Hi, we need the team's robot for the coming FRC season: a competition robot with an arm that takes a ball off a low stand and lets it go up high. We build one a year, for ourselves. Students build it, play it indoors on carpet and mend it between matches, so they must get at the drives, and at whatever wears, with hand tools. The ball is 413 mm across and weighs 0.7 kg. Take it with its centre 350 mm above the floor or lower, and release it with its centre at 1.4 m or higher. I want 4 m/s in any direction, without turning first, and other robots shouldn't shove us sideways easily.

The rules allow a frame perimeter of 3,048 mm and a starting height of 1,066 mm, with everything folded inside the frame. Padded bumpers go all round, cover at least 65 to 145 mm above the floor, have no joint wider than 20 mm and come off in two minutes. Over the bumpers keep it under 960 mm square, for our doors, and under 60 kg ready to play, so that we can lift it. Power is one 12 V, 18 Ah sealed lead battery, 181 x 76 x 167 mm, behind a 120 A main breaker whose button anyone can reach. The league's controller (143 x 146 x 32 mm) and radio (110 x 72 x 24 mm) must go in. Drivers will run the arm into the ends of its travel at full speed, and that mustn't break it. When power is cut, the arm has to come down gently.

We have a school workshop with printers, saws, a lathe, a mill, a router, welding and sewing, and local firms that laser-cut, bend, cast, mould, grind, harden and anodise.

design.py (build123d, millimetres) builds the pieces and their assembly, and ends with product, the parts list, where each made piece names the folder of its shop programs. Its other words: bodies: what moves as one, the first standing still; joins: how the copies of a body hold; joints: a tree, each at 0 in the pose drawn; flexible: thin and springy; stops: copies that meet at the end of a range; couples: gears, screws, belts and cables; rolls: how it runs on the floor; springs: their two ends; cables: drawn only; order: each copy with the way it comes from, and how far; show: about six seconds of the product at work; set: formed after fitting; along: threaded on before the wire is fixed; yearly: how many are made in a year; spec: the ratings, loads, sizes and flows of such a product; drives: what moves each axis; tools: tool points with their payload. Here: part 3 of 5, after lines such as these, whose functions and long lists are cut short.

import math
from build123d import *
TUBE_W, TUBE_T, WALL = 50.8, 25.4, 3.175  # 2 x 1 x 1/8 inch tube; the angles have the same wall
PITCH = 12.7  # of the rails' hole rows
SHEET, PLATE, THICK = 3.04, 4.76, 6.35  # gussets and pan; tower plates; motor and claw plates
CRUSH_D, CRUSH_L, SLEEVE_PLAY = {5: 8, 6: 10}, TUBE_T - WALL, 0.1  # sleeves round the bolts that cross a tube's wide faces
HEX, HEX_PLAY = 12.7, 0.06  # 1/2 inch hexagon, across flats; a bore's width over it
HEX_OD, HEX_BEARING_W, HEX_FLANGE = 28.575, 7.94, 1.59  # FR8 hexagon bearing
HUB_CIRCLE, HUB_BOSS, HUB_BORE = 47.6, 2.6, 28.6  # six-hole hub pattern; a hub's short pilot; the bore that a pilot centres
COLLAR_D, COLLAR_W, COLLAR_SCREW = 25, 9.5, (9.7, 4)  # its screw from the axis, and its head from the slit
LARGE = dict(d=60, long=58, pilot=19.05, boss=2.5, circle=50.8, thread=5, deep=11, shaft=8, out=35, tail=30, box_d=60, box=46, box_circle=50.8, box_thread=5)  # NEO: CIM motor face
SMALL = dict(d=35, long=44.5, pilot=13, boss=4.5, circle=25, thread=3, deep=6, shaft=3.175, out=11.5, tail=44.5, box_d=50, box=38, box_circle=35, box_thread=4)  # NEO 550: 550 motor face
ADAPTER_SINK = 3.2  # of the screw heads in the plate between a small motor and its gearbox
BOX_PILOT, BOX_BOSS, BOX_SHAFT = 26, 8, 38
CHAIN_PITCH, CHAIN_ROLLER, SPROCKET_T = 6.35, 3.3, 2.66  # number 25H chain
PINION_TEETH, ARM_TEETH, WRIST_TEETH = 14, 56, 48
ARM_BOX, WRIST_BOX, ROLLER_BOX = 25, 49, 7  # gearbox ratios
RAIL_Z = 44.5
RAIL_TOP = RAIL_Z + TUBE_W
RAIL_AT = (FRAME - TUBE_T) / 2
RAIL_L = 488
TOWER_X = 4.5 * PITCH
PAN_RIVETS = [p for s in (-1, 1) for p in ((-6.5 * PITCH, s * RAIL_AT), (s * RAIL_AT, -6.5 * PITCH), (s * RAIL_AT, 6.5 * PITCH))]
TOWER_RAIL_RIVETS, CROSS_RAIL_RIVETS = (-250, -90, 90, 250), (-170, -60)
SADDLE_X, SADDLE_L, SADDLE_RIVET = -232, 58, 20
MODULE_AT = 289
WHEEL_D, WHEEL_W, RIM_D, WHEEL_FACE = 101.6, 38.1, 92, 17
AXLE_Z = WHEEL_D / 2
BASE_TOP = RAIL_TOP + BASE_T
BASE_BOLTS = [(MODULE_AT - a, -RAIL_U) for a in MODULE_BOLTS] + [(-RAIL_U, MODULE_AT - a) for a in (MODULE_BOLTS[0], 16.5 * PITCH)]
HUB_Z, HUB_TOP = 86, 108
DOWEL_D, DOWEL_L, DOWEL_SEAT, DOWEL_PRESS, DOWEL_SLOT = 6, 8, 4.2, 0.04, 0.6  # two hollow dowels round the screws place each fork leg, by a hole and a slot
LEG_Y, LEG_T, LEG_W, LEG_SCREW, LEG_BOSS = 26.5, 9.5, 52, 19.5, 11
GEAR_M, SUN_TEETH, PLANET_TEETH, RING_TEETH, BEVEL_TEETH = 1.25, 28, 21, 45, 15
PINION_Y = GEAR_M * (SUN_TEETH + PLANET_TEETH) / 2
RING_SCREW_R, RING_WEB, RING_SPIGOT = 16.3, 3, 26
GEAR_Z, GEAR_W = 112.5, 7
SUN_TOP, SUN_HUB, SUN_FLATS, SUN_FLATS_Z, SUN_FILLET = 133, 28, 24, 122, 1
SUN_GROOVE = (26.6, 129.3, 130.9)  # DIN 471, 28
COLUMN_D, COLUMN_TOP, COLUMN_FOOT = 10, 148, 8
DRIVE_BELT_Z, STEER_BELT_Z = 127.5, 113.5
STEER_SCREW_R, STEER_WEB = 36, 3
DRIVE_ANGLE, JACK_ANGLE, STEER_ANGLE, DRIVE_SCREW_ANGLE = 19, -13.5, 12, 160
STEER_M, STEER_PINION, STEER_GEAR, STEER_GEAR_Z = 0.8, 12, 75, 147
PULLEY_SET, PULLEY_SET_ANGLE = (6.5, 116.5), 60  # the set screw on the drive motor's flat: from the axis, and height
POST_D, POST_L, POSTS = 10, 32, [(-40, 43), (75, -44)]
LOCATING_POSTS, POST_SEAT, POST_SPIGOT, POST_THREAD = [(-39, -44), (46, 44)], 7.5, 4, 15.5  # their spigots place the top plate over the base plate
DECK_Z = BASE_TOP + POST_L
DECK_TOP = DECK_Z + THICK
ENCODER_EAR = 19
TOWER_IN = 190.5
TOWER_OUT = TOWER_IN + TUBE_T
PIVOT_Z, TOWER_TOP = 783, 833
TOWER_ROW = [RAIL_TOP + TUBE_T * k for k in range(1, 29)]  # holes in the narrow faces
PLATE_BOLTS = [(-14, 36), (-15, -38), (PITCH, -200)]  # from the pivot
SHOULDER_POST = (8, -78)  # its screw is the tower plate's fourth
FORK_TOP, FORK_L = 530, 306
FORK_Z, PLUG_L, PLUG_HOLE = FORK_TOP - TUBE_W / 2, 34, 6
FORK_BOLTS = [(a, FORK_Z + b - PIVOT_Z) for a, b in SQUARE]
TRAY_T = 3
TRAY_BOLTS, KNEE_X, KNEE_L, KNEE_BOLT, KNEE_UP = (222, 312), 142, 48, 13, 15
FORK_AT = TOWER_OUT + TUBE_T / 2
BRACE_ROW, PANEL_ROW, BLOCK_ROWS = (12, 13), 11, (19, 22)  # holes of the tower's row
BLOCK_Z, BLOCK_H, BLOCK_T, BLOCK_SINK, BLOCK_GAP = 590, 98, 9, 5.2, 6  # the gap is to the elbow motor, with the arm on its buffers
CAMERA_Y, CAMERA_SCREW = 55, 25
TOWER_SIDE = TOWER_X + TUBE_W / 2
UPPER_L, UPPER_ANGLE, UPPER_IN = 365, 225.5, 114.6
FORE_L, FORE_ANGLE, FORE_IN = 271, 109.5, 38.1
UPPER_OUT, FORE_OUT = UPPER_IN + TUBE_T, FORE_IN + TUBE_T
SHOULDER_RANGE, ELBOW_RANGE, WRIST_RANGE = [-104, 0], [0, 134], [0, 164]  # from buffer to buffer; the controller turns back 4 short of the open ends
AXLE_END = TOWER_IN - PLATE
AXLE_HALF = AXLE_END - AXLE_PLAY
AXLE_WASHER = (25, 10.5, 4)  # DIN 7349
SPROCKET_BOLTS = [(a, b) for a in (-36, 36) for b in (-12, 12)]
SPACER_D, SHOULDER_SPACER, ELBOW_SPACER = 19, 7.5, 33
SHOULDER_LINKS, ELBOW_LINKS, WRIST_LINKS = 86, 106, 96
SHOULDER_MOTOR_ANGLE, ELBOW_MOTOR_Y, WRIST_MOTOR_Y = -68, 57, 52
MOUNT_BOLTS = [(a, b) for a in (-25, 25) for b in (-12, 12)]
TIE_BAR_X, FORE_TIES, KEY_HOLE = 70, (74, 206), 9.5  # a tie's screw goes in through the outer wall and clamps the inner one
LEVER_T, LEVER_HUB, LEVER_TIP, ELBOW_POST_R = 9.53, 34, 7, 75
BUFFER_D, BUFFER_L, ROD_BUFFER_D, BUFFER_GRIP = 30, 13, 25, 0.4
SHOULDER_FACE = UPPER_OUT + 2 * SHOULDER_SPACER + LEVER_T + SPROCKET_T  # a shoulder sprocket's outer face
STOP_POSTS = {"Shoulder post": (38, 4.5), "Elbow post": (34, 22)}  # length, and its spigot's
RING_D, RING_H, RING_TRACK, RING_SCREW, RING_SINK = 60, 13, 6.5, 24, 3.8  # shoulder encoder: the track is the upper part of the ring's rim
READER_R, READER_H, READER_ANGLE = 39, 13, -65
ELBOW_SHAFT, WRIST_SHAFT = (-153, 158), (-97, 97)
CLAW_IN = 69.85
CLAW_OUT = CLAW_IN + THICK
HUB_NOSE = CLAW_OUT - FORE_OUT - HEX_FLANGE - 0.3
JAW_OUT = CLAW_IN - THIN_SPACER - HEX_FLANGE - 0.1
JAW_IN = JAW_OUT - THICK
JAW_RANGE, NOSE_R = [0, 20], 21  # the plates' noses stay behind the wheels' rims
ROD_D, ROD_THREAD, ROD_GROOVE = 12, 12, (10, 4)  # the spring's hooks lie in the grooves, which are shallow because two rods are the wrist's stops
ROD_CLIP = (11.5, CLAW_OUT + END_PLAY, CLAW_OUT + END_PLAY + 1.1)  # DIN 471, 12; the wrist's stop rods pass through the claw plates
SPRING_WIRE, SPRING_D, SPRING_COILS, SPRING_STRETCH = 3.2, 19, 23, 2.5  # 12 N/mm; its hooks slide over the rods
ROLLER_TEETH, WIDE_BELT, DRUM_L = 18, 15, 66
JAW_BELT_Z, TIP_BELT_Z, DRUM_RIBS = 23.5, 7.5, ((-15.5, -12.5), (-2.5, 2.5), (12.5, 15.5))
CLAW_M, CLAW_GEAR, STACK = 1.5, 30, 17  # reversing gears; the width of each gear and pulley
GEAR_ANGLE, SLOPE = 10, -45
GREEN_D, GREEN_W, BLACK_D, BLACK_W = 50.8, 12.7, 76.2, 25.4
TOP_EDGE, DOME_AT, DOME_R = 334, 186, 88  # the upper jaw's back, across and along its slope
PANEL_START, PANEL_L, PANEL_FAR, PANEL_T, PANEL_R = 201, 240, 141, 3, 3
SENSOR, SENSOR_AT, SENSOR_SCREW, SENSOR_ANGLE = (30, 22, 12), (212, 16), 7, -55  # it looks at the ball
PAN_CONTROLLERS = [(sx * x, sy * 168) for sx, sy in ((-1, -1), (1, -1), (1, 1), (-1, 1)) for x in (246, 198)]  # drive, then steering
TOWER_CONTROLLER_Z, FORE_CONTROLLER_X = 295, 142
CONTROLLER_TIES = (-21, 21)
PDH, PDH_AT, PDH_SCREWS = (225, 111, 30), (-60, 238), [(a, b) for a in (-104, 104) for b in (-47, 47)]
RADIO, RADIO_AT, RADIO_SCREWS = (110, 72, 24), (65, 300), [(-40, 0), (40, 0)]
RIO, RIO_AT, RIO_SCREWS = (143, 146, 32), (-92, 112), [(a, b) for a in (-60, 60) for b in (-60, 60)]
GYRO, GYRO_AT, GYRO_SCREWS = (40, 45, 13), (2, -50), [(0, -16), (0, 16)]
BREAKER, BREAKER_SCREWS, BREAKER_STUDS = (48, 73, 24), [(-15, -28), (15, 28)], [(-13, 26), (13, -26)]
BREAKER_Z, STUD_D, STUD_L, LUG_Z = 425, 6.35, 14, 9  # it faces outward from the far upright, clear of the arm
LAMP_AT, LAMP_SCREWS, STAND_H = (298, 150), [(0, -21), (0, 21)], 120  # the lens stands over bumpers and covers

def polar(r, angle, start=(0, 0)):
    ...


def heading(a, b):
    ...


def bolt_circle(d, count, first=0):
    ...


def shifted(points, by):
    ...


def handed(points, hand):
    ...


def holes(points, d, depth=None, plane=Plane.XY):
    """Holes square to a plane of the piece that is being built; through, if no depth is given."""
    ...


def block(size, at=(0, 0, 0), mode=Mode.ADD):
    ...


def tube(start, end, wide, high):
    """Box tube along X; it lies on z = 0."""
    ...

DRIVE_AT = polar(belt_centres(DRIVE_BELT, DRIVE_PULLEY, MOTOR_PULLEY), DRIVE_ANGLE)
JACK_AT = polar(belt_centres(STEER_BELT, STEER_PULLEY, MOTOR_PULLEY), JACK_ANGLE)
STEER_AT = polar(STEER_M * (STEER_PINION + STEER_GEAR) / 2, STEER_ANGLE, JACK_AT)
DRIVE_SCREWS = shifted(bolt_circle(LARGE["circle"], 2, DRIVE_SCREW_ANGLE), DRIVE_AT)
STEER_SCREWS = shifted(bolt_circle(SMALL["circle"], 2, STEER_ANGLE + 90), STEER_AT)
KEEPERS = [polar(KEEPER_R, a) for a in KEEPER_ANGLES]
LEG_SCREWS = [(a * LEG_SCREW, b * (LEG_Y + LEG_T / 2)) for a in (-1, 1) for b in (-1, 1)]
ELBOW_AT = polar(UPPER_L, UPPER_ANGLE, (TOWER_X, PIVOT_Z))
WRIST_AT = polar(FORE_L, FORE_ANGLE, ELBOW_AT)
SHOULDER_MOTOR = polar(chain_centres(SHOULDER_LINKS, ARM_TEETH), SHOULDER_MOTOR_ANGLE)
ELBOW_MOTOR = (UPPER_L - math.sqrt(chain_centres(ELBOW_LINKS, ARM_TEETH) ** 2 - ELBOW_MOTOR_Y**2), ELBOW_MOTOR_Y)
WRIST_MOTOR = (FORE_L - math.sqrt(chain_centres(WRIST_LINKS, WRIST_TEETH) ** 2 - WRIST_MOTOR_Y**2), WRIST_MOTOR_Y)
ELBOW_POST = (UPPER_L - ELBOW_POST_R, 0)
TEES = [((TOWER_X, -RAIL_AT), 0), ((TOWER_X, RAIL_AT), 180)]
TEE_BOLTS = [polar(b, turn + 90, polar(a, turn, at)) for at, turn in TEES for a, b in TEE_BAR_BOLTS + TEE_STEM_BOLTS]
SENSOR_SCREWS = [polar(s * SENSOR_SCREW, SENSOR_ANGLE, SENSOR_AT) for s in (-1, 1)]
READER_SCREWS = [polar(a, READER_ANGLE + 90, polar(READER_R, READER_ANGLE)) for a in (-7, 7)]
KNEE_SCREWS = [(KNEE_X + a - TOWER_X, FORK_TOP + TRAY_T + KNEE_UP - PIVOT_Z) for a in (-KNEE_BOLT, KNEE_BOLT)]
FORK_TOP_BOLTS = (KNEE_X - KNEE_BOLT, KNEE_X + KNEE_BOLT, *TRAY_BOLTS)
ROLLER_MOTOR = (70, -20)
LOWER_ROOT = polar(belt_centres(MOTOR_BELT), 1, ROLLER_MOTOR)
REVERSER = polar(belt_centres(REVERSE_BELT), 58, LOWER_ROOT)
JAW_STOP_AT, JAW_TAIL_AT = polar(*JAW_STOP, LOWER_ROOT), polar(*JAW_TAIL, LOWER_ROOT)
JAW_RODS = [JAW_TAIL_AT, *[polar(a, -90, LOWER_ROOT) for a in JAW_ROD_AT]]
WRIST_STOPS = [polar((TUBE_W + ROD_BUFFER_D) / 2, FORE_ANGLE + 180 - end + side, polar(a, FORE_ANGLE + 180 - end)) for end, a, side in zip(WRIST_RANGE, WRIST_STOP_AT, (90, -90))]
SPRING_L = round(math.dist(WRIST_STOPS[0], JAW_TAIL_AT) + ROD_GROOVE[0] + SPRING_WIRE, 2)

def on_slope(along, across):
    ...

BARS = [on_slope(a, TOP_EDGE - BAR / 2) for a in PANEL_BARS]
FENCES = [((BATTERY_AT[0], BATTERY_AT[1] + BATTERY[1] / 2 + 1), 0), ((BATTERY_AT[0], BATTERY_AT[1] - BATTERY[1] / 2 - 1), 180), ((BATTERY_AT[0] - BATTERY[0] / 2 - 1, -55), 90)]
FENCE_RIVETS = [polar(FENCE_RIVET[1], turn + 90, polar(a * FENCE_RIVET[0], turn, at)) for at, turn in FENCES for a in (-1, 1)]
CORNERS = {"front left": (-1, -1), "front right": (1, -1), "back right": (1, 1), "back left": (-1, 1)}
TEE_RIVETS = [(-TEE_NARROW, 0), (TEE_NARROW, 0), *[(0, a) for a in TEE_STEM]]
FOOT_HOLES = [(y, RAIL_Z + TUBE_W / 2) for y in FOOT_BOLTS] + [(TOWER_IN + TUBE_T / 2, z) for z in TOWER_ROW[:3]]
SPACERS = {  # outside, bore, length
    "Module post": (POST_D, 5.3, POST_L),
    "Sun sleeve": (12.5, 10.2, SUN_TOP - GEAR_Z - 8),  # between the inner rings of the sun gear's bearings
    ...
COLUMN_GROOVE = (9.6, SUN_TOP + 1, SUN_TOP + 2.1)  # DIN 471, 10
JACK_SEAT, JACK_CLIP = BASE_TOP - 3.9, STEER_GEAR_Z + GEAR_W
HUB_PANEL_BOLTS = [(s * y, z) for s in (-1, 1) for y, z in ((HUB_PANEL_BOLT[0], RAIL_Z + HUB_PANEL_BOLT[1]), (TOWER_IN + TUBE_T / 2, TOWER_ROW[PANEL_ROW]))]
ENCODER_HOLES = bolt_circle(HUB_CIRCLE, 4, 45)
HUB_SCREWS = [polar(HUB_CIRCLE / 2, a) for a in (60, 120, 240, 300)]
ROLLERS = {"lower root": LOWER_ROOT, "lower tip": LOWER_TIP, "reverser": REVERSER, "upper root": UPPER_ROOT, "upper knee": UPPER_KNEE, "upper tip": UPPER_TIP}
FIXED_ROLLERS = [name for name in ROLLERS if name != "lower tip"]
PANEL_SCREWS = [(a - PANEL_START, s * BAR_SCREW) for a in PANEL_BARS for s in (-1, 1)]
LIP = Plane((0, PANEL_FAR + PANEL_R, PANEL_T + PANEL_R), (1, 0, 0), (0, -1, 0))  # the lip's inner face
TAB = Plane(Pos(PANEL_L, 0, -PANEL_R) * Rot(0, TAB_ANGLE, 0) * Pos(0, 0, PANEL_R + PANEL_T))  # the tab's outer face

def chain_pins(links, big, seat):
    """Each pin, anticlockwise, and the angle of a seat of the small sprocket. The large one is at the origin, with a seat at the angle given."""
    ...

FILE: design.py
def make_circlip(groove_d, thick, wide, lug):
    inner = groove_d / 2
    with BuildPart() as ring:
        with BuildSketch():
            with Locations((0, 0.2 * wide)):
                Circle(inner + 0.8 * wide)
            Rectangle(4.4 * wide, inner + lug, align=(Align.CENTER, Align.MAX))
            Circle(inner + lug, mode=Mode.INTERSECT)
            Circle(inner, mode=Mode.SUBTRACT)
            Rectangle(1.2 * wide, 2 * inner + lug, align=(Align.CENTER, Align.MAX), mode=Mode.SUBTRACT)
        extrude(amount=thick)
        holes([(s * 1.4 * wide, -inner - 0.45 * lug) for s in (-1, 1)], 0.8 * wide)
    return ring.part


def make_staple():
    with BuildPart() as staple:
        block((10.6, 1.25, 8), (0, 0, 0.72 - 8))
        block((10.6 - 1.44, 1.25, 8), (0, 0, -8), Mode.SUBTRACT)
    return staple.part


# ================================================================ where each copy lies, and in which order it goes there
PLACES, BODIES = {}, {"frame": []}
JOINS, JOINTS, COUPLES, DRIVES, TYRES, STOPS, SPRINGS = [], [], [], [], [], [], []
HERE, FLIP = Location(), Rot(180, 0, 0)
ABOVE, BELOW = (0, 0, 1), (0, 0, -1)
SHOULDER = Pos(TOWER_X, 0, PIVOT_Z) * Rot(90, 0, 0)
UPPER_ARM = SHOULDER * Rot(0, 0, UPPER_ANGLE)
FOREARM = Pos(ELBOW_AT[0], 0, ELBOW_AT[1]) * Rot(90, 0, 0) * Rot(0, 0, FORE_ANGLE)
CLAW = Pos(WRIST_AT[0], 0, WRIST_AT[1]) * Rot(90, 0, 0)
SIDES = (1, -1)  # near, far


def spin(angle):
    return Rot(0, 0, angle)


def level(z, side=1, at=(0, 0)):
    """A place at the height z, with its Z toward the side given."""
    return Pos(*at, z) * (HERE if side > 0 else FLIP)


def spots(points, z, side=1):
    return [level(z, side, p) for p in points]


def outward(points, z):
    """The same places on the near and on the far side, each facing outward."""
    return [at for side in SIDES for at in spots(points, side * z, side)]


def point(at, *local):
    return [round(v, 3) for v in (at * Pos(*local)).position]


def pointing(at, way):
    return [round(v, 6) for v in (at * Pos(*way)).position - at.position]


class Bench:
    """A sub-assembly: it places copies in its own frame, and keeps the steps that build it."""

    def __init__(self, frame=HERE, body="frame"):
        self.frame, self.body, self.steps = frame, body, []

    def place(self, name, at, body=None):
        PLACES.setdefault(name, []).append(self.frame * at)
        BODIES.setdefault(body or self.body, []).append(f"{name}-{len(PLACES[name])}")
        return BODIES[body or self.body][-1]

    def step(self, copies, at=HERE, way=ABOVE, travel=60):
        self.steps.append({"put": copies, "from": pointing(self.frame * at, way), "travel": round(travel)})

    def put(self, name, at=HERE, way=ABOVE, travel=60, body=None, **joins):
        """The way that it comes from is in the piece's own axes."""
        copy = self.place(name, at, body)
        self.step([copy], at, way, travel)
        JOINS.extend([copy, other, kind] for kind, other in joins.items())
        return copy

    def put_all(self, name, places, way=ABOVE, travel=60, body=None, **joins):
        ways = {}
        for at in places:
            copy = self.place(name, at, body)
            ways.setdefault(tuple(pointing(at, way)), (at, []))[1].append(copy)
            JOINS.extend([copy, other, kind] for kind, other in joins.items())
        for at, copies in ways.values():
            self.step(copies, at, way, travel)
        return [f"{name}-{len(PLACES[name]) - k}" for k in range(len(places))][::-1]

    def then(self, *moves, back=1):
        """Lengthens a step's way out by further moves."""
        step = self.steps[-back]
        travel = step.pop("travel")
        step["path"] = [[v * travel for v in step.pop("from")], *moves]

    def put_unit(self, parts, at, way=ABOVE, travel=60):
        """The parts of one bought unit: (name, body, place in the unit)."""
        copies = [self.place(name, at * within, body) for name, body, within in parts]
        self.step(copies, at, way, travel)
        return copies

    def put_group(self, name, other, way=ABOVE, travel=200):
        self.steps.append({"group": name, "steps": other.steps})
        self.step(["@" + name], HERE, way, travel)

    def wind(self, name, at, how="wound", body=None, **joins):
        # Ties are drawn tight and cloth is wrapped. An endless belt is looped over its wheels as they go in, and a chain closed at its turnbuckle
        copy = self.place(name, at, body)
        self.steps.append({"put": [copy], "in_place": how})
        JOINS.extend([copy, other, kind] for kind, other in joins.items())
        return copy

    def screws(self, head, d, length, places, grip=None, body=None, travel=None):
        """With a grip, each gets a lock nut; in a tapped hole a nylon patch locks it."""
        self.put_all(f"{head} screw M{d}x{length}" + ("" if grip else ", nylon patch"), places, travel=travel or length + 2, body=body)
        if grip:
            self.put_all(f"Lock nut M{d}", [at * level(-grip, -1) for at in places], travel=length - grip + 1, body=body)

    def set_screw(self, at, place, body):
        self.put("Set screw M3x3, nylon patch", at * Pos(place[0], 0, place[1]) * Rot(0, 90, 0), travel=6, body=body)

    def sleeves(self, wall, points, thread=5):
        """Crush sleeves go in through a tube's wall, whose outer face is given, and end flush with it."""
        self.put_all(f"Crush sleeve M{thread}", [wall * at for at in spots(points, -CRUSH_L)], travel=25)

    def stop_post(self, name, at, grip, screw):
        """A post on a plate or tube so thick, with its screw; it gives the buffer."""
        length, spigot = STOP_POSTS[name]
        post = self.put(name, at, travel=spigot + 5)
        self.screws("Button", 6, screw, [at * level(-grip, -1)])
        return self.put("Buffer", at * level(length - BUFFER_L), travel=15, press=post)

    def lead_tie(self, at, tube):
        self.wind("Lead tie", at * Plane.YZ.location, "tied", tie=tube)

    def rivets(self, places, into):
        # A blind rivet's tail is spread inside the tube by its mandrel
        self.put_all("Blind rivet", places, travel=15, stake=into)

    def bearing(self, kind, at, housing, outer, inner, way=ABOVE, travel=30, turn=0):
        rings = self.put_unit([(f"{kind} outer ring", outer, HERE), (f"{kind} inner ring", inner, spin(turn))], at, way, travel)
        JOINS.append([rings[0], housing, "press"])
        return rings[1]

    def hinge(self, name, on, moves, at, **more):
        JOINTS.append({"name": name, "type": "hinge", "on": on, "moves": moves, "at": point(self.frame * at, 0, 0, 0), "axis": pointing(self.frame * at, ABOVE), **more})

    def motor(self, size, at, rotor, turn=0, travel=60):
        self.hinge(rotor, self.body, rotor, Pos(at.position))
        JOINTS[-1]["axis"] = pointing(self.frame, ABOVE)
        return self.put_unit([(f"{size} motor", None, HERE), (f"{size} motor rotor", rotor, spin(turn))], at, BELOW, travel)

    def gearmotor(self, size, at, name, ratio, turn, thick):
        """Gearbox and motor on a plate so thick; it gives the motor's two parts and the output shaft."""
        m, rotor, output = {"Large": LARGE, "Small": SMALL}[size], f"{name} rotor", f"{name} output"
        _, sun, shaft = self.put_unit([(f"{size} gearbox", None, HERE), (f"{size} gearbox input", rotor, HERE), (f"{size} gearbox output", output, spin(turn))], at, BELOW, BOX_SHAFT + 2)
        back = at * level(-m["box"])
        if m is LARGE:
            motor = self.motor(size, back, rotor, travel=m["out"] + 2)
        else:
            g = Bench(self.frame, self.body)
            g.put("Motor adapter", back * level(-THICK))
            motor = g.motor(size, back * level(-THICK) * spin(45), rotor, travel=m["out"] + 2)
            g.screws("Cap", 3, 8, [back * p for p in spots(bolt_circle(m["circle"], 2), -ADAPTER_SINK)])
            self.put_group(f"{name} motor", g, pointing(at, BELOW), m["out"])
            JOINS.append([motor[1], sun, "press"])
        self.screws("Cap", m["box_thread"], 60 if m is LARGE else 50, [at * p for p in spots(bolt_circle(m["box_circle"], 4, 45), thick)])
        self.hinge(output, self.body, output, Pos(at.position))
        COUPLES.append({"follows": rotor, "drive": output, "ratio": ratio, "between": [sun, shaft], "unit": True})
        return motor, shaft

    def small_sprocket(self, at, body):
        copy = self.put("Small sprocket", at[0], at[1], 40, body)
        self.put("Set screw M4x4, nylon patch", at[0] * Pos(0, HEX / 2 + 4, 7.4) * Rot(-90, 0, 0), travel=8, body=body)
        return copy

    def collar(self, at, shaft, body=None, way=ABOVE, travel=60, name="Shaft collar"):
        copy = self.put(name, at, way, travel, body, **({"clamp": shaft} if shaft else {}))
        self.screws("Cap", 3, 8, [at * Pos(COLLAR_SCREW[0], -COLLAR_SCREW[1], COLLAR_W / 2) * Rot(90, 0, 0)], body=body)
        return copy

    def controller(self, at, tie, on, *moves, ties=(0,)):
        copy = self.put("Motor controller", at, travel=30)
        self.then(*moves)
        JOINS.extend([self.wind(tie, at * Plane.YZ.offset(x).location, "tied", tie=copy), on, "tie"] for x in ties)


def gears(follows, drive, ratio, *between):
    COUPLES.append({"follows": follows, "drive": drive, "ratio": ratio, "between": list(between)})


def belted(follows, drive, belt, *between):
    COUPLES.append({"follows": follows, "drive": drive, "between": list(between), "belt": belt})


def stopped(joint, ends, *pairs):
    STOPS.extend({"joint": joint, "at": at, "between": list(pair)} for at, pair in zip(ends, pairs))


def driven(joint, by, rated, peak, speed, **more):
    DRIVES.append({"joint": joint, "by": by, "rated": rated, "peak": peak, "speed": speed, **more})


def module_frame(sx, sy):
    return Pos(sx * MODULE_AT, sy * MODULE_AT) * spin(0 if sx < 0 else 180)

def build_module(corner, sx, sy):
    hand, side = sx * sy, "Left" if sx * sy > 0 else "Right"
    steering, fork, wheel, pinion, sun, drive_rotor, jack, steer_rotor = (f"{corner} {n}" for n in ("steering", "fork", "wheel", "pinion", "sun", "drive rotor", "jackshaft", "steering rotor"))
    drive_at, jack_at, steer_at = handed([DRIVE_AT, JACK_AT, STEER_AT], hand)
    b, ahead = Bench(module_frame(sx, sy)), spin(0 if sx < 0 else 180)
    base = b.put(f"{side} base plate")
    race = b.bearing("Main bearing", level(RAIL_TOP), base, "frame", fork, BELOW)
    b.screws("Button", 5, 8, spots(handed(KEEPERS, hand), RAIL_TOP, -1))

    # the fork's hub, with the pinion shaft
    f = Bench(b.frame * ahead, fork)
    hub = f.put("Fork hub", press=race)
    column = f.put("Steering column", press=hub)
    f.put("Encoder magnet", level(COLUMN_TOP), glue=column)
    upright = Pos(0, PINION_Y) * spin(90)
    race = f.bearing("Pinion bearing", upright * level(HUB_Z, -1), hub, fork, pinion)
    bevel_pinion = f.put("Bevel pinion", upright * level(AXLE_Z), BELOW, body=pinion, press=race)  # a tube through the empty upper seat backs the inner ring
    f.bearing("Pinion bearing", upright * level(HUB_TOP), hub, fork, pinion)
    f.put_all("Hollow dowel", spots(LEG_SCREWS, HUB_Z - DOWEL_L / 2), BELOW, 10, press=hub)
    b.put_group(fork, f, BELOW, 70)
    steer_pulley = b.put("Steering pulley", ahead, body=fork)
    b.screws("Button", 4, 10, [ahead * at for at in spots(bolt_circle(2 * STEER_SCREW_R, 2), HUB_TOP + STEER_WEB)], body=fork)
    planet = b.put("Planet gear", ahead * upright, body=pinion, press=bevel_pinion)  # a light press, with the anvil under the pinion; the flat drives it and the circlip keeps it
    b.put("Circlip 8", ahead * upright * level(GEAR_Z + GEAR_W), body=pinion)

    # the legs and the wheel follow, as they would stand in the anvil's way
    f.steps = b.steps
    f.put_all("Fork leg", [Pos(0, s * (LEG_Y + LEG_T / 2), AXLE_Z) * Rot(90, 0, 0) for s in SIDES], (0, -1, 0))
    f.screws("Cap", 4, 35, spots(LEG_SCREWS, HUB_TOP))
    axle = Pos(0, 0, AXLE_Z) * Rot(-90, 0, 0) * spin(-90)
    w = Bench(f.frame * axle, wheel)
    rim, tread = w.put_unit([("Wheel", None, HERE), ("Tread", None, HERE)], HERE)
    TYRES.append([wheel, tread])
    w.bearing("Wheel bearing", level(-WHEEL_FACE), rim, wheel, fork, BELOW)
    w.put("Wheel sleeve", level(7 - WHEEL_FACE), body=fork)
    w.bearing("Wheel bearing", level(WHEEL_FACE - 7), rim, wheel, fork)
    ring = w.put("Bevel ring", level(PINION_Y))
    w.screws("Cap", 3, 8, spots(bolt_circle(2 * RING_SCREW_R, 3), WHEEL_FACE + RING_WEB))
    w.put_all("Wheel spacer", outward([(0, 0)], WHEEL_FACE), body=fork)
    f.put_group(wheel, w, BELOW, 100)
    f.screws("Cap", 8, 85, [axle * level(-LEG_Y - LEG_T, -1)], 2 * (LEG_Y + LEG_T))

    # the wheel's drive
    s = Bench(b.frame * ahead * spin(90), sun)
    sun_gear = s.put("Sun gear")
    drive_pulley = s.put("Drive pulley")
    s.put("Circlip 28", level(SUN_GROOVE[1]))
    s.bearing("Column bearing", level(GEAR_Z, -1), sun_gear, sun, fork)
    s.put("Sun sleeve", level(GEAR_Z + 4), body=fork)
    s.bearing("Column bearing", level(SUN_TOP), sun_gear, sun, fork)
    b.put_group(sun, s, travel=45)
    b.put("Circlip 10", ahead * level(COLUMN_GROOVE[1]), body=fork)
    motor_at = level(RAIL_TOP, 1, drive_at) * spin(hand * DRIVE_SCREW_ANGLE - 45)
    drive_motor = b.motor("Large", motor_at, drive_rotor, hand * (PULLEY_SET_ANGLE - DRIVE_SCREW_ANGLE) + 45)
    b.screws("Button", 5, 16, spots(handed(DRIVE_SCREWS, hand), BASE_TOP))

    # the belts, the lower one first: each is looped over its large pulley, and the small pulley slides into it along its shaft
    jack_frame, set_frame = Pos(*jack_at) * spin(hand * STEER_ANGLE), Pos(*drive_at) * spin(hand * PULLEY_SET_ANGLE)
    race = b.bearing("Pinion bearing", jack_frame * level(BASE_TOP), base, "frame", jack)
    b.put("Jackshaft", jack_frame, BELOW, 70, jack, press=race)
    steer_belt = b.wind("Steering belt", level(STEER_BELT_Z) * spin(hand * JACK_ANGLE))
    jack_pulley = b.put("Jackshaft pulley", jack_frame, body=jack)
    drive_belt = b.wind("Drive belt", level(DRIVE_BELT_Z) * spin(hand * DRIVE_ANGLE))
    motor_pulley = b.put("Motor pulley", set_frame, body=drive_rotor)
    b.set_screw(set_frame, PULLEY_SET, drive_rotor)

    # the top plate, which lifts off by hand, and the steering drive
    b.put_all("Locating post", spots(handed(LOCATING_POSTS, hand), BASE_TOP + POST_L / 2))
    b.screws("Button", 5, 16, spots(handed(LOCATING_POSTS, hand), RAIL_TOP, -1))
    b.put_all("Module post", spots(handed(POSTS, hand), BASE_TOP))
    t = Bench(b.frame)
    top = t.put(f"{side} top plate")
    t.bearing("Pinion bearing", jack_frame * level(DECK_Z, -1), top, "frame", jack)
    t.bearing("Column bearing", level(DECK_TOP), top, "frame", fork)
    steer_motor = t.motor("Small", level(DECK_Z, 1, steer_at) * spin(hand * STEER_ANGLE + 45), steer_rotor)
    t.screws("Button", 3, 12, spots(handed(STEER_SCREWS, hand), DECK_TOP))
    small_gear = t.put("Steering pinion", Pos(*steer_at) * spin(hand * STEER_ANGLE + 180 / STEER_PINION), body=steer_rotor, press=steer_motor[1])
    b.put_group(f"{corner} top", t, travel=80)
    b.screws("Button", 5, 45, spots(handed(POSTS, hand), DECK_TOP))
    b.screws("Button", 5, 16, spots(handed(LOCATING_POSTS, hand), DECK_TOP))
    large_gear = b.put("Steering gear", jack_frame, body=jack)
    b.put("Circlip 8", jack_frame * level(JACK_CLIP), body=jack)
    b.put("Steering encoder", level(DECK_TOP))
    b.screws("Cap", 3, 8, spots(bolt_circle(2 * ENCODER_EAR, 2), DECK_TOP + 3))

    b.hinge(steering, "frame", fork, level(RAIL_TOP))
    f.hinge(wheel, fork, wheel, axle)
    f.hinge(pinion, fork, pinion, upright * level(HUB_TOP))
    f.hinge(sun, fork, sun, level(GEAR_Z))
    b.hinge(jack, "frame", jack, jack_frame * level(BASE_TOP))
    gears(pinion, wheel, RING_TEETH / BEVEL_TEETH, bevel_pinion, ring)
    gears(sun, pinion, -PLANET_TEETH / SUN_TEETH, sun_gear, planet)
    belted(drive_rotor, sun, drive_belt, motor_pulley, drive_pulley)
    belted(jack, steering, steer_belt, jack_pulley, steer_pulley)
    gears(steer_rotor, jack, -STEER_GEAR / STEER_PINION, small_gear, large_gear)
    driven(wheel, drive_motor, 3, 6, 5070, **{"with": steering})
    driven(steering, steer_motor, 5.5, 11, 1590)
    return b


def build_frame(b):
    under = RAIL_Z - SHEET
    b.put("Belly pan", level(under))
    rails = []
    for k in range(4):  # front, right, back, left
        rails.append(b.put("Rail", spin(90 * k) * Pos(0, -RAIL_AT, RAIL_Z)))
        b.rivets(spots([p for p in PAN_RIVETS if math.dist(p, polar(RAIL_AT, 90 * k - 90)) < RAIL_L / 2], under, -1), rails[k])
    tower_rail = b.put("Tower rail", Pos(TOWER_X, 0, RAIL_Z) * spin(90))
    b.rivets(spots([(TOWER_X, y) for y in TOWER_RAIL_RIVETS], under, -1), tower_rail)
    cross_rail = b.put("Cross rail", level(RAIL_Z))
    b.rivets(spots([(x, 0) for x in CROSS_RAIL_RIVETS], under, -1), cross_rail)
    b.put_all("Wide gusset", [level(RAIL_TOP, 1, at) * spin(turn) for at, turn in TEES])
    b.screws("Cap", 5, 65, spots(TEE_BOLTS, under, -1), TUBE_W + 2 * SHEET)
    for at, turn, bar in (((-RAIL_AT, 0), -90, rails[3]), ((TOWER_X, 0), 90, tower_rail)):
        tee = level(RAIL_TOP, 1, at) * spin(turn)
        b.put("Narrow gusset", tee)
        for rivets, into in ((TEE_RIVETS[:2], bar), (TEE_RIVETS[2:], cross_rail)):
            b.rivets([tee * at for at in spots(rivets, SHEET)], into)
    b.put("Wire saddle", Pos(SADDLE_X, 0, RAIL_TOP))
    b.rivets(spots([(SADDLE_X + s * SADDLE_RIVET, 0) for s in SIDES], RAIL_TOP + SHEET), cross_rail)
    for k, (at, turn) in enumerate(FENCES):
        b.rivets(spots(FENCE_RIVETS[2 * k:2 * k + 2], under, -1), b.put("Battery fence", level(RAIL_Z, 1, at) * spin(turn)))
    for corner, (sx, sy) in CORNERS.items():
        b.put_group(f"{corner} module", build_module(corner, sx, sy), travel=120)
        b.screws("Cap", 5, 60, [module_frame(sx, sy) * at for at in spots(handed(BASE_BOLTS, sx * sy), under, -1)])


def pan_controller(x, y):
    return level(RAIL_Z, 1, (x, y)) * spin(math.copysign(90, y))


def build_electrics(b):
    under = RAIL_Z - SHEET
    for at in PAN_CONTROLLERS:
        b.controller(pan_controller(*at), "Pan cable tie", "Belly pan-1", [0, 0, 200], [math.copysign(250, at[0]), 0, 0])
    b.put("Main controller", level(RAIL_Z, 1, RIO_AT))
    b.put("Gyro", level(RAIL_Z, 1, GYRO_AT))
    b.screws("Button", 4, 10, spots(shifted(RIO_SCREWS, RIO_AT) + shifted(GYRO_SCREWS, GYRO_AT), under, -1))
    lamp = Bench(level(RAIL_Z, 1, LAMP_AT))
    lamp.put("Lamp stand")
    lamp.put_unit([("Signal lamp", None, HERE), ("Signal lamp lens", None, HERE)], level(STAND_H))
    lamp.put("Lamp nut", level(STAND_H - 4, -1))
    b.put_group("signal lamp", lamp, travel=80)
    b.put_all("Tapping screw", spots(shifted(LAMP_SCREWS, LAMP_AT), under, -1), travel=15)


def chain_frame(big, small):
    return Pos(*big) * spin(heading(big, small))


SHOULDER_CHAIN_Z = SHOULDER_FACE - SPROCKET_T / 2
ELBOW_CHAIN_Z = FORE_OUT + ELBOW_SPACER + SPROCKET_T / 2
ELBOW_HUB_Z = -FORE_OUT - COLLAR_W - HUB_BOSS - THICK  # of the stop lever's hub
WRIST_CHAIN_Z = -CLAW_OUT - THICK - SPROCKET_T / 2
ELBOW_CHAIN_TURN, WRIST_CHAIN_TURN = heading((UPPER_L, 0), ELBOW_MOTOR), heading((FORE_L, 0), WRIST_MOTOR)
CHAINS = {  # links, large sprocket's teeth, its seat's angle, the turnbuckle's pin
    "Shoulder chain": (SHOULDER_LINKS, ARM_TEETH, UPPER_ANGLE - SHOULDER_MOTOR_ANGLE, SHOULDER_LINKS - 4),
    "Elbow chain": (ELBOW_LINKS, ARM_TEETH, FORE_ANGLE - UPPER_ANGLE - ELBOW_CHAIN_TURN, 35),
    "Wrist chain": (WRIST_LINKS, WRIST_TEETH, -FORE_ANGLE - WRIST_CHAIN_TURN, 30),
}
HUB_PANEL = Plane.YZ.offset(TOWER_SIDE).location
PDH_FRAME = HUB_PANEL * level(THICK, 1, PDH_AT) * spin(-90)
RADIO_FRAME = HUB_PANEL * level(THICK, 1, RADIO_AT) * spin(-90)
BRACE_Z = TOWER_ROW[BRACE_ROW[0]] - PITCH
CAMERA_FRAME = Pos(TOWER_SIDE + TUBE_T, CAMERA_Y, BRACE_Z + 3 * PITCH + 14) * Rot(0, 90, 0)
TOWER_CONTROLLERS = [SHOULDER * spin(90) * level(side * TOWER_OUT, side, (TOWER_CONTROLLER_Z - PIVOT_Z, 0)) for side in SIDES]
BREAKER_PLATE = Pos(TOWER_X, TOWER_OUT + TUBE_T + PLATE, BREAKER_Z) * Rot(90, 0, 0)
BREAKER_FRAME = BREAKER_PLATE * spin(-90) * FLIP * spin(180)
STUD_BOOTS = [BREAKER_FRAME * level(BREAKER[2], 1, at) * spin(180) for at in BREAKER_STUDS]  # their leads leave downward
UPRIGHT_TIE_Z, UPPER_TIE_X, FORE_TIE_X = 365, 110, (58, 25)  # where leads are tied down
FORE_CONTROLLERS = [level(z, 1, (FORE_CONTROLLER_X, 0)) for z in (FORE_OUT, -FORE_IN)]


def seat_angle(chain, turn):
    return turn + chain_pins(*CHAINS[chain][:3])[1]


def build_breaker():
    b = Bench()
    b.put("Breaker plate", BREAKER_PLATE)
    breaker, _ = b.put_unit([("Main breaker", None, HERE), ("Breaker button", None, level(BREAKER[2]))], BREAKER_FRAME)
    b.screws("Button", 4, 12, [BREAKER_FRAME * at for at in spots(BREAKER_SCREWS, -PLATE, -1)])
    b.put_all("Stud boot", STUD_BOOTS, travel=20, press=breaker)  # the rubber grips the metal stud
    return b


def build_tower(b):
    t, shoulders = Bench(SHOULDER), []
    t.steps = b.steps
    for side in SIDES:
        t.put("Upright", spin(90) * level(side * (TOWER_IN + TUBE_T / 2) - TUBE_T / 2), (1, 0, 0))
        for face in SIDES:
            b.put("Foot gusset", spin(-90 * side) * Pos(0, side * (TOWER_X + face * (TUBE_W + SHEET) / 2)) * Rot(90, 0, 0), (0, 0, -side * face), 30)
        b.screws("Cap", 5, 65, [HUB_PANEL * at for at in spots([(-side * y, z) for y, z in FOOT_HOLES], SHEET)], TUBE_W + 2 * SHEET)
    brace_bolts = [(s * (TOWER_IN + TUBE_T / 2), TOWER_ROW[k]) for s in SIDES for k in BRACE_ROW]
    b.put("Tower brace", Pos(TOWER_SIDE + TUBE_T / 2, 0, BRACE_Z) * spin(90), (0, -1, 0))
    b.sleeves(HUB_PANEL * level(TUBE_T), brace_bolts)
    b.screws("Cap", 5, 85, [HUB_PANEL * at for at in spots(brace_bolts, TUBE_T)], TUBE_T + TUBE_W)
    b.put("Camera", CAMERA_FRAME)
    b.screws("Cap", 4, 30, [CAMERA_FRAME * at for at in spots([(14, s * CAMERA_SCREW) for s in SIDES], -TUBE_T, -1)])
    p = Bench(HUB_PANEL)
    p.put("Hub panel")
    hub = HUB_PANEL.inverse() * PDH_FRAME
    p.put_unit([("Distribution hub", None, HERE), *[(name, None, Pos(0, s * y, PDH[2])) for name, y in (("Hub terminals", 44), ("Hub breakers", 18)) for s in SIDES]], hub)
    radio = HUB_PANEL.inverse() * RADIO_FRAME
    p.put("Radio", radio)
    p.screws("Button", 4, 12, [unit * at for unit, points in ((hub, PDH_SCREWS), (radio, RADIO_SCREWS)) for at in spots(points, -THICK, -1)])
    b.put_group("hub panel", p, (1, 0, 0), 55)
    b.then([0, 0, 800])
    for row in (1, 0):  # on the uprights, then on the rail
        b.screws("Cap", 5, 65, [HUB_PANEL * at for at in spots(HUB_PANEL_BOLTS[row::2], -TUBE_W, -1)], TUBE_W + THICK)
    b.then([0, 0, 800], back=2)
    b.then([60, 0, 0], [0, 0, 800])
    b.put("Stop block", Pos(TOWER_X - TUBE_W / 2, -TOWER_OUT, BLOCK_Z), (-1, 0, 0))
    grip = TUBE_W + BLOCK_T - BLOCK_SINK
    b.screws("Cap", 5, 65, [HUB_PANEL * at for at in spots([(-TOWER_IN - TUBE_T / 2, TOWER_ROW[k]) for k in BLOCK_ROWS], -grip, -1)], grip)
    for side in SIDES:
        name, y = "near" if side > 0 else "far", -side * FORK_AT
        wall = level(side * (TOWER_IN + TUBE_T / 2) + TUBE_T / 2)
        t.sleeves(wall, PLATE_BOLTS + FORK_BOLTS)
        t.sleeves(wall, [SHOULDER_POST], 6)
        t.put("Tower plate", level(side * (TOWER_IN - PLATE / 2)), (0, 0, -side))
        t.screws("Button", 5, 40, spots(PLATE_BOLTS[1:], side * TOWER_OUT, side), TUBE_T + PLATE)
        buffer = t.stop_post("Shoulder post", level(side * AXLE_END, -side, SHOULDER_POST), TUBE_T + PLATE, 40)
        f = Bench(SHOULDER)
        fork = f.put("Fork", SHOULDER.inverse() * Pos(0, y, FORK_TOP - TUBE_W))
        f.sleeves(level(side * FORK_AT + TUBE_T / 2), FORK_BOLTS)
        t.put_group(f"{name} fork", f, (0, 0, side), 60)
        if side < 0:
            b.put_group("main breaker", build_breaker(), (0, 1, 0), 60)
        grip = 2 * TUBE_T + (PLATE if side < 0 else 0)
        t.screws("Cap", 5, 60 if side > 0 else 65, spots(FORK_BOLTS, side * (TOWER_IN + grip), side), grip)
        b.put("Fork plug", Pos(TOWER_X - TUBE_W / 2 + FORK_L, y, FORK_Z) * Rot(0, 90, 0), press=fork)
        b.put(f"{name.capitalize()} tray", level(FORK_TOP), (1, 0, 0), 270)
        b.screws("Cap", 5, 65, spots([(x, y) for x in TRAY_BOLTS], FORK_TOP + TRAY_T), TRAY_T + TUBE_W)
        b.put("Knee bracket", Pos(KNEE_X, -side * TOWER_IN, FORK_TOP + TRAY_T) * spin(90 + 90 * side), (0, 1, 0))
        b.screws("Cap", 5, 65, spots([(x, y) for x in FORK_TOP_BOLTS[:2]], FORK_TOP + TRAY_T + WALL), WALL + TRAY_T + TUBE_W)
        t.screws("Button", 5, 16, spots(KNEE_SCREWS, side * AXLE_END, -side), PLATE + WALL)
        seat = seat_angle("Shoulder chain", SHOULDER_MOTOR_ANGLE)
        motor, _ = t.gearmotor("Large", level(side * TOWER_IN, -side, SHOULDER_MOTOR), f"{name} shoulder", ARM_BOX, -side * seat, PLATE)
        shoulders.append((name, motor, buffer, t.small_sprocket((Pos(*SHOULDER_MOTOR) * spin(seat) * level(side * SHOULDER_CHAIN_Z, side), BELOW), f"{name} shoulder output")))
    reader = level(-AXLE_END, 1, polar(READER_R, READER_ANGLE)) * spin(READER_ANGLE)
    t.put("Encoder reader", reader)
    t.screws("Cap", 3, 8, spots(READER_SCREWS, 3.5 - AXLE_END), travel=30)
    for k, at in enumerate(TOWER_CONTROLLERS):
        b.controller(at, "Tube cable tie", f"Upright-{k + 1}")
    t.lead_tie(spin(90) * Pos(UPRIGHT_TIE_Z - PIVOT_Z, 0, -TOWER_IN), "Upright-2")
    return shoulders


ROLLER_TURNS = {"reverser": GEAR_ANGLE, "upper root": GEAR_ANGLE + 180 / CLAW_GEAR}
ROLLER_SHAFTS = {"lower root": "Long", "lower tip": "Jaw", "reverser": "Middle", "upper root": "Long", "upper knee": "Short", "upper tip": "Middle"}
STACK_Z = CLAW_OUT + HEX_FLANGE
SENSOR_FRAME = level(-CLAW_IN, 1, SENSOR_AT) * spin(SENSOR_ANGLE)
PANEL = Pos(*on_slope(PANEL_START, TOP_EDGE)) * spin(SLOPE) * Rot(-90, 0, 0)


def build_claw():
    c, j, n, shafts, drums, wheels = Bench(CLAW, "claw"), Bench(CLAW, "lower jaw"), Bench(CLAW, "claw"), {}, {}, {}
    axes = {name: Pos(*at) * spin(ROLLER_TURNS.get(name, 0)) for name, at in ROLLERS.items()}
    body = lambda name: f"{name} roller"
    lower, upper = ("lower root", "lower tip"), ("upper root", "upper knee", "upper tip")

    def cheek(bench, side):
        plate = bench.put("Claw plate", level(side * (CLAW_IN + THICK / 2)))
        bench.put("Hex hub", level(side * CLAW_OUT, side))
        bench.screws("Button", 5, 12, spots(bolt_circle(HUB_CIRCLE, 3), side * CLAW_IN, -side))
        return plate

    def bearings(bench, plate, names, side, z):
        """On the near side they go in one by one along their shafts, after the plate."""
        for name in names:
            bench.bearing("Hex bearing", axes[name] * level(side * z, side), plate, bench.body, body(name), travel=80)

    def shaft(bench, name, z=None):
        shafts[name] = bench.put(f"{ROLLER_SHAFTS[name]} roller shaft", axes[name], body=body(name))
        if z:
            bench.collar(axes[name] * level(-z, -1), shafts[name], body(name))

    def rollers(bench, names, runs):
        """The belts are looped over the loose drums, the inner pair first; all slide onto the shafts together, and the near wheels follow."""
        for side in (-1, 1):
            for name in names:
                at = axes[name] * level(side * DRUM_L / 2, side)
                if name == "upper knee":
                    bench.collar(at, shafts[name], body(name), (0, 0, side), 200)
                else:
                    bench.put("Green wheel", at, (0, 0, side), 200, body(name), press=shafts[name])
            if side < 0:
                d = Bench(CLAW, bench.body)
                drums.update({name: d.place("Belt drum", axes[name], body(name)) for name in names})
                d.step([drums[name] for name in names])
                for belt, first, second, z in runs:
                    belts = [d.wind(belt, chain_frame(ROLLERS[first], ROLLERS[second]) * level(s * z)) for s in SIDES]
                    belted(body(second), body(first), belts[0], drums[second], drums[first])  # both belts of the pair drive
                bench.put_group(f"{names[0]} belts", d, travel=200)

    # the lower jaw
    jaw_plates = [j.put("Jaw plate", level(-JAW_IN - THICK / 2))]
    bearings(j, jaw_plates[0], lower, -1, JAW_OUT)
    j.put_all("Jaw rod", spots(JAW_RODS, 0))
    j.screws("Button", 5, 16, spots(JAW_RODS, -JAW_OUT, -1))
    way = heading(WRIST_STOPS[0], JAW_TAIL_AT)
    pull = Pos(*polar(-(ROD_GROOVE[0] + SPRING_WIRE) / 2, way, WRIST_STOPS[0])) * spin(way) * Rot(0, 90, 0) * spin(90)
    SPRINGS.append({"copy": j.put("Jaw spring", pull, (0, 1, 0), 80, "claw"), "from": ["claw", point(CLAW * pull, 0, 0, 0)], "to": ["lower jaw", point(CLAW * pull, 0, 0, SPRING_L)]})
    shaft(j, "lower root")
    shaft(j, "lower tip", JAW_OUT + HEX_FLANGE)
    rollers(j, lower, [("Lower jaw belt", *lower, JAW_BELT_Z)])
    jaw_plates.append(j.put("Jaw plate", level(JAW_IN + THICK / 2), travel=80))
    j.screws("Button", 5, 16, spots(JAW_RODS, JAW_OUT))
    bearings(j, jaw_plates[1], lower, 1, JAW_OUT)
    j.collar(axes["lower tip"] * level(JAW_OUT + HEX_FLANGE), shafts["lower tip"], body("lower tip"))
    j.put_all("Thin hex spacer", [axes["lower root"] * at for at in outward([(0, 0)], JAW_OUT + HEX_FLANGE)], travel=80, body=body("lower root"))

    # the far plate, and all that stands on it
    bearings(c, cheek(c, -1), FIXED_ROLLERS, -1, CLAW_OUT)
    c.put("Distance sensor", SENSOR_FRAME)
    c.screws("Cap", 3, 12, spots(SENSOR_SCREWS, -CLAW_OUT, -1))
    c.put_all("Claw bar", [Pos(*at) * spin(SLOPE) for at in BARS])
    c.screws("Button", 4, 16, spots(BARS, -CLAW_OUT, -1))
    rods = c.put_all("Wrist rod", spots(WRIST_STOPS, 0)) + c.put_all("Claw rod", spots([JAW_STOP_AT], 0))
    c.put_all("Circlip 12", spots(WRIST_STOPS, -ROD_CLIP[1], -1), travel=15)
    c.screws("Button", 5, 16, spots([JAW_STOP_AT], -CLAW_OUT, -1))
    buffer = lambda z: [c.put("Rod buffer", level(z, 1, at), travel=145, press=rod) for at, rod in zip(WRIST_STOPS, rods)]
    buffers = buffer(-FORE_OUT)
    c.put_group("lower jaw", j, travel=200)  # the spring's free hook slides down its rod
    buffer(FORE_IN)
    c.collar(axes["lower root"] * level(-STACK_Z, -1), shafts["lower root"], body("lower root"))
    for name in ("reverser", *upper):
        shaft(c, name, STACK_Z)
    rollers(c, upper, [("Jaw tip belt", *upper[1:], TIP_BELT_Z), ("Upper jaw belt", *upper[:2], JAW_BELT_Z)])

    # the near plate and the rollers' drive
    near = cheek(n, 1)
    motor, output = n.gearmotor("Small", level(CLAW_IN, 1, ROLLER_MOTOR), "roller", ROLLER_BOX, 0, THICK)
    c.put_group("near claw plate", n, travel=170)
    c.screws("Button", 4, 16, spots(BARS, CLAW_OUT))
    c.screws("Button", 5, 16, spots([JAW_STOP_AT], CLAW_OUT))
    c.put_all("Circlip 12", spots(WRIST_STOPS, ROD_CLIP[1]), travel=15)
    bearings(c, near, FIXED_ROLLERS, 1, CLAW_OUT)
    c.hinge("jaw", "claw", "lower jaw", axes["lower root"] * FLIP, range=JAW_RANGE, after={"elbow": 45, "wrist": 45}, holds_by="load")  # folded, it lies beside the forearm
    stopped("jaw", JAW_RANGE, *[(jaw_plates[0], rods[2])] * 2)
    axes["motor"], shafts["motor"] = level(BOX_BOSS - THICK - HEX_FLANGE, 1, ROLLER_MOTOR), output
    stacks = {"motor": ["Roller pulley"], "lower root": ["Roller pulley", "Roller pulley", "Shaft collar"], "reverser": ["Claw gear", "Roller pulley"], "upper root": ["Claw gear", "Shaft collar"], "upper tip": ["Black wheel"]}
    for name in (*FIXED_ROLLERS, "motor"):
        axis, z, on = axes[name], STACK_Z, "roller output" if name == "motor" else body(name)
        for piece in stacks.get(name, []) + ["Teal collar" if name == "lower root" else "Shaft collar"]:
            wheels.setdefault(name, []).append(c.collar(axis * level(z), shafts[name], on, name=piece) if "collar" in piece else c.put(piece, axis * level(z), body=on))
            z += COLLAR_W if "collar" in piece else BLACK_W + 3 if "wheel" in piece else STACK
    belted("roller output", body("lower root"), c.wind("Roller motor belt", chain_frame(ROLLER_MOTOR, LOWER_ROOT) * level(STACK_Z + 10)), wheels["motor"][0], wheels["lower root"][0])
    belted(body("reverser"), body("lower root"), c.wind("Reverser belt", chain_frame(LOWER_ROOT, REVERSER) * level(STACK_Z + STACK + 10)), wheels["reverser"][1], wheels["lower root"][1])
    gears(body("upper root"), body("reverser"), -1, wheels["upper root"][0], wheels["reverser"][0])
    for name in ROLLERS:
        c.hinge(body(name), "claw" if name in FIXED_ROLLERS else "lower jaw", body(name), axes[name])
    driven(body("lower root"), motor, 1.1, 2.2, 8400)  # stalled at 20 A at most, it holds the ball in the jaws
    panel = c.put("Claw panel", PANEL)
    for name, at in (("Panel tape", level(PANEL_T)), ("Lip tape", LIP.location), ("Tab tape", TAB.location)):
        c.put(name, PANEL * at, travel=10, glue=panel)
    c.screws("Button", 4, 12, [PANEL * at for at in spots(PANEL_SCREWS, PANEL_T)])
    c.put("Wire guard", level(CLAW_OUT + THICK))
    sprocket = c.put("Wrist sprocket", level(WRIST_CHAIN_Z), BELOW)
    for side, thick in ((1, TRAY_T), (-1, SPROCKET_T)):
        c.screws("Button", 5, 8, spots(bolt_circle(HUB_CIRCLE, 3, 60), side * (CLAW_OUT + THICK + thick), side))
    return c, sprocket, buffers


def shaft_encoder(b, at, body, turn):
    b.put_unit([("Shaft encoder", None, HERE), ("Shaft encoder hub", body, spin(turn))], at)
    b.screws("Pan", 4, 30, [at * p for p in spots(ENCODER_HOLES[::2], 4)])  # threaded to the head, through both walls


def build_forearm():
    f = Bench(FOREARM, "forearm")
    far = f.put("Far forearm tube", level(-FORE_IN, -1))
    f.sleeves(level(-FORE_OUT, -1), shifted(MOUNT_BOLTS, (WRIST_MOTOR[0], 0)))
    f.bearing("Hex bearing", level(-FORE_OUT, -1, (FORE_L, 0)), far, "forearm", "claw", turn=FORE_ANGLE)
    shaft_encoder(f, level(-FORE_IN, 1, (FORE_L, 0)), "claw", -FORE_ANGLE)
    f.put("Wrist motor plate", Pos(WRIST_MOTOR[0], 0, -FORE_OUT - THICK / 2), BELOW)
    f.screws("Button", 5, 40, spots(shifted(MOUNT_BOLTS, (WRIST_MOTOR[0], 0)), -FORE_IN), TUBE_T + THICK)
    f.put_all("Forearm tie", spots([(x, 0) for x in FORE_TIES], 0))
    f.controller(FORE_CONTROLLERS[1], "Tube cable tie", far)
    n = Bench(FOREARM, "forearm")
    near = n.put("Forearm tube", level(FORE_IN))
    n.sleeves(level(FORE_OUT), SPROCKET_BOLTS)
    n.bearing("Hex bearing", level(FORE_OUT, 1, (FORE_L, 0)), near, "forearm", "claw", turn=-FORE_ANGLE)
    n.put_all("Elbow spacer", spots(SPROCKET_BOLTS, FORE_OUT))
    s = Bench(FOREARM, "forearm")
    sprocket = s.put("Arm sprocket", level(ELBOW_CHAIN_Z))
    s.put("Hex hub", level(ELBOW_CHAIN_Z + SPROCKET_T / 2))
    s.screws("Button", 5, 8, spots(HUB_SCREWS, ELBOW_CHAIN_Z - SPROCKET_T / 2, -1))
    n.put_group("elbow sprocket", s, travel=30)
    n.screws("Cap", 5, 70, spots(SPROCKET_BOLTS, ELBOW_CHAIN_Z + SPROCKET_T / 2), TUBE_T + ELBOW_SPACER + SPROCKET_T)
    f.put_group("near forearm tube", n)
    f.screws("Cap", 5, 12, outward([(x, 0) for x in FORE_TIES], FORE_IN + WALL), travel=45)
    f.controller(FORE_CONTROLLERS[0], "Tube cable tie", near, ties=CONTROLLER_TIES)
    for side, x, tube in zip(SIDES, FORE_TIE_X, (near, far)):
        f.lead_tie(level(side * FORE_OUT, side, (x, 0)), tube)
    seat = seat_angle("Wrist chain", WRIST_CHAIN_TURN)
    motor, _ = f.gearmotor("Small", level(-FORE_OUT, -1, WRIST_MOTOR), "wrist", WRIST_BOX, -seat, THICK)
    small = f.small_sprocket((level(WRIST_CHAIN_Z, 1, WRIST_MOTOR) * spin(seat), BELOW), "wrist output")
    return f, far, sprocket, motor, small

def build_upper_arm(u):
    """Each tube is fitted out on the bench and slid onto its end of the elbow shaft; its outer bearing follows."""
    sprockets, levers, turn = [], [], FORE_ANGLE - UPPER_ANGLE
    for side in (-1, 1):
        h = Bench(UPPER_ARM, "upper arm")
        arm = h.put("Upper arm tube" if side > 0 else "Far upper arm tube", level(side * UPPER_IN, side))
        mounts = shifted(MOUNT_BOLTS, (ELBOW_MOTOR[0], 0)) if side > 0 else []
        h.sleeves(level(side * UPPER_OUT, side), SPROCKET_BOLTS + mounts)
        h.put_all("Shoulder spacer", spots(SPROCKET_BOLTS, side * UPPER_OUT, side))
        levers.insert(0, h.put("Shoulder lever", level(side * (UPPER_OUT + SHOULDER_SPACER + LEVER_T / 2) - LEVER_T / 2), (0, 0, side)))
        h.put_all("Shoulder spacer", spots(SPROCKET_BOLTS, side * (UPPER_OUT + SHOULDER_SPACER + LEVER_T), side))
        sprockets.insert(0, h.put("Arm sprocket", level(side * SHOULDER_CHAIN_Z), (0, 0, side)))
        h.put("Shoulder bush", level(side * SHOULDER_FACE, side), press=arm)
        h.screws("Button", 5, 60, spots(SPROCKET_BOLTS, side * SHOULDER_FACE, side), SHOULDER_FACE - UPPER_IN)
        if side < 0:
            h.put("Encoder ring", level(-SHOULDER_FACE, -1))
            h.screws("Cap", 3, 12, spots(bolt_circle(2 * RING_SCREW, 2, 90), RING_SINK - RING_H - SHOULDER_FACE, -1))
            shaft_encoder(h, level(-UPPER_IN, 1, (UPPER_L, 0)), "forearm", turn)
            buffer = h.stop_post("Elbow post", level(-UPPER_IN, 1, ELBOW_POST), TUBE_T, 16)
            h.lead_tie(Pos(UPPER_TIE_X, 0, -UPPER_IN), arm)
        else:
            h.bearing("Hex bearing", level(UPPER_IN, -1, (UPPER_L, 0)), arm, "upper arm", "forearm", turn=-turn)  # it takes the chain's pull
            h.put("Elbow motor plate", Pos(ELBOW_MOTOR[0], 0, UPPER_IN - THICK / 2), BELOW)
            h.screws("Button", 5, 40, spots(mounts, UPPER_OUT), TUBE_T + THICK)
            seat = seat_angle("Elbow chain", ELBOW_CHAIN_TURN)
            motor, _ = h.gearmotor("Large", level(UPPER_IN, -1, ELBOW_MOTOR), "elbow", ARM_BOX, -seat, THICK)
            small = h.small_sprocket((Pos(*ELBOW_MOTOR) * spin(seat) * level(ELBOW_CHAIN_Z, -1), ABOVE), "elbow output")
            u.put("Upper arm tie", Pos(TIE_BAR_X, 0), travel=260)
        u.put_group(f"{'near' if side > 0 else 'far'} upper arm tube", h, (0, 0, side), 100)
        u.bearing("Hex bearing", level(side * UPPER_OUT, side, (UPPER_L, 0)), arm, "upper arm", "forearm", turn=side * turn)
    u.screws("Cap", 5, 12, outward([(TIE_BAR_X, 0)], UPPER_IN + WALL), travel=40)
    return sprockets, levers, buffer, motor, small


def build_arm(b, shoulders):
    a, wrist_sprocket, wrist_buffers = build_claw()
    f, forearm, elbow_sprocket, wrist_motor, wrist_small = build_forearm()
    a.put_group("forearm", f, (*polar(1, FORE_ANGLE + 90), 0), 150)
    shaft = a.put("Wrist shaft", travel=200)
    for at in outward([(0, 0)], CLAW_OUT + THICK + HUB_BOSS):
        a.collar(at * spin(60), shaft, travel=20)
    u, s = Bench(UPPER_ARM, "upper arm"), Bench(FOREARM, "forearm")
    f.steps = u.steps = a.steps
    shaft = f.put("Elbow shaft", travel=320)
    f.collar(level(-FORE_OUT, -1), shaft, travel=100)
    elbow_lever = s.put("Elbow lever", level(ELBOW_HUB_Z - LEVER_T))
    s.put("Hex hub", level(ELBOW_HUB_Z))
    s.screws("Button", 5, 16, spots(bolt_circle(HUB_CIRCLE, 6), ELBOW_HUB_Z - LEVER_T, -1))
    f.put_group("elbow lever", s, BELOW, 90)
    f.collar(level(ELBOW_HUB_Z - HUB_NOSE, -1), shaft, travel=70)
    f.put("Thick hex spacer", level(ELBOW_CHAIN_Z + SPROCKET_T / 2 + THICK + HUB_BOSS))
    shoulder_sprockets, levers, elbow_buffer, elbow_motor, elbow_small = build_upper_arm(u)
    for at in outward([(0, 0)], UPPER_OUT + HEX_FLANGE):
        f.collar(at, shaft, travel=20)
    f.put("Shaft cap", level(ELBOW_SHAFT[1]), travel=10, press=shaft)
    u.put("Shoulder axle", travel=390, body="frame")
    u.put_all("Axle sleeve", outward([(0, 0)], AXLE_HALF - SPACERS["Axle sleeve"][2]), body="frame")
    b.put_group("arm", a, travel=450)
    t = Bench(SHOULDER)
    t.steps = b.steps
    t.put_all("Axle washer", outward([(0, 0)], TOWER_IN), travel=30)
    t.screws("Cap", 10, 25, outward([(0, 0)], TOWER_IN + AXLE_WASHER[2]), travel=55)
    t.screws("Button", 5, 40, outward(PLATE_BOLTS[:1], TOWER_OUT), TUBE_T + PLATE)
    for side, large, (name, _, _, small) in zip(SIDES, shoulder_sprockets, shoulders):
        belted(f"{name} shoulder output", "shoulder", t.wind("Shoulder chain", chain_frame((0, 0), SHOULDER_MOTOR) * level(side * SHOULDER_CHAIN_Z)), small, large)
    f.steps = u.steps = b.steps
    belted("elbow output", "elbow", u.wind("Elbow chain", chain_frame((UPPER_L, 0), ELBOW_MOTOR) * level(ELBOW_CHAIN_Z)), elbow_small, elbow_sprocket)
    belted("wrist output", "wrist", f.wind("Wrist chain", chain_frame((FORE_L, 0), WRIST_MOTOR) * level(WRIST_CHAIN_Z)), wrist_small, wrist_sprocket)
    t.hinge("shoulder", "frame", "upper arm", HERE, range=SHOULDER_RANGE)
    f.hinge("elbow", "upper arm", "forearm", HERE, range=ELBOW_RANGE)
    a.hinge("wrist", "forearm", "claw", HERE, range=WRIST_RANGE, after={"elbow": 45})  # folded, the claw lies over the shoulder axle
    stopped("shoulder", SHOULDER_RANGE, *[(levers[0], shoulders[0][2])] * 2)  # the far lever meets its buffer at the same time
    stopped("elbow", ELBOW_RANGE, *[(elbow_lever, elbow_buffer)] * 2)
    stopped("wrist", WRIST_RANGE, *[(buffer, forearm) for buffer in wrist_buffers])
    driven("shoulder", shoulders[0][1], 80, 120, 120)  # the near and the far motor give half each; one is named for both
    driven("elbow", elbow_motor, 40, 60, 180)  # here and at the shoulder, 30 A a motor spares the chains
    driven("wrist", wrist_motor, 20, 40, 240)
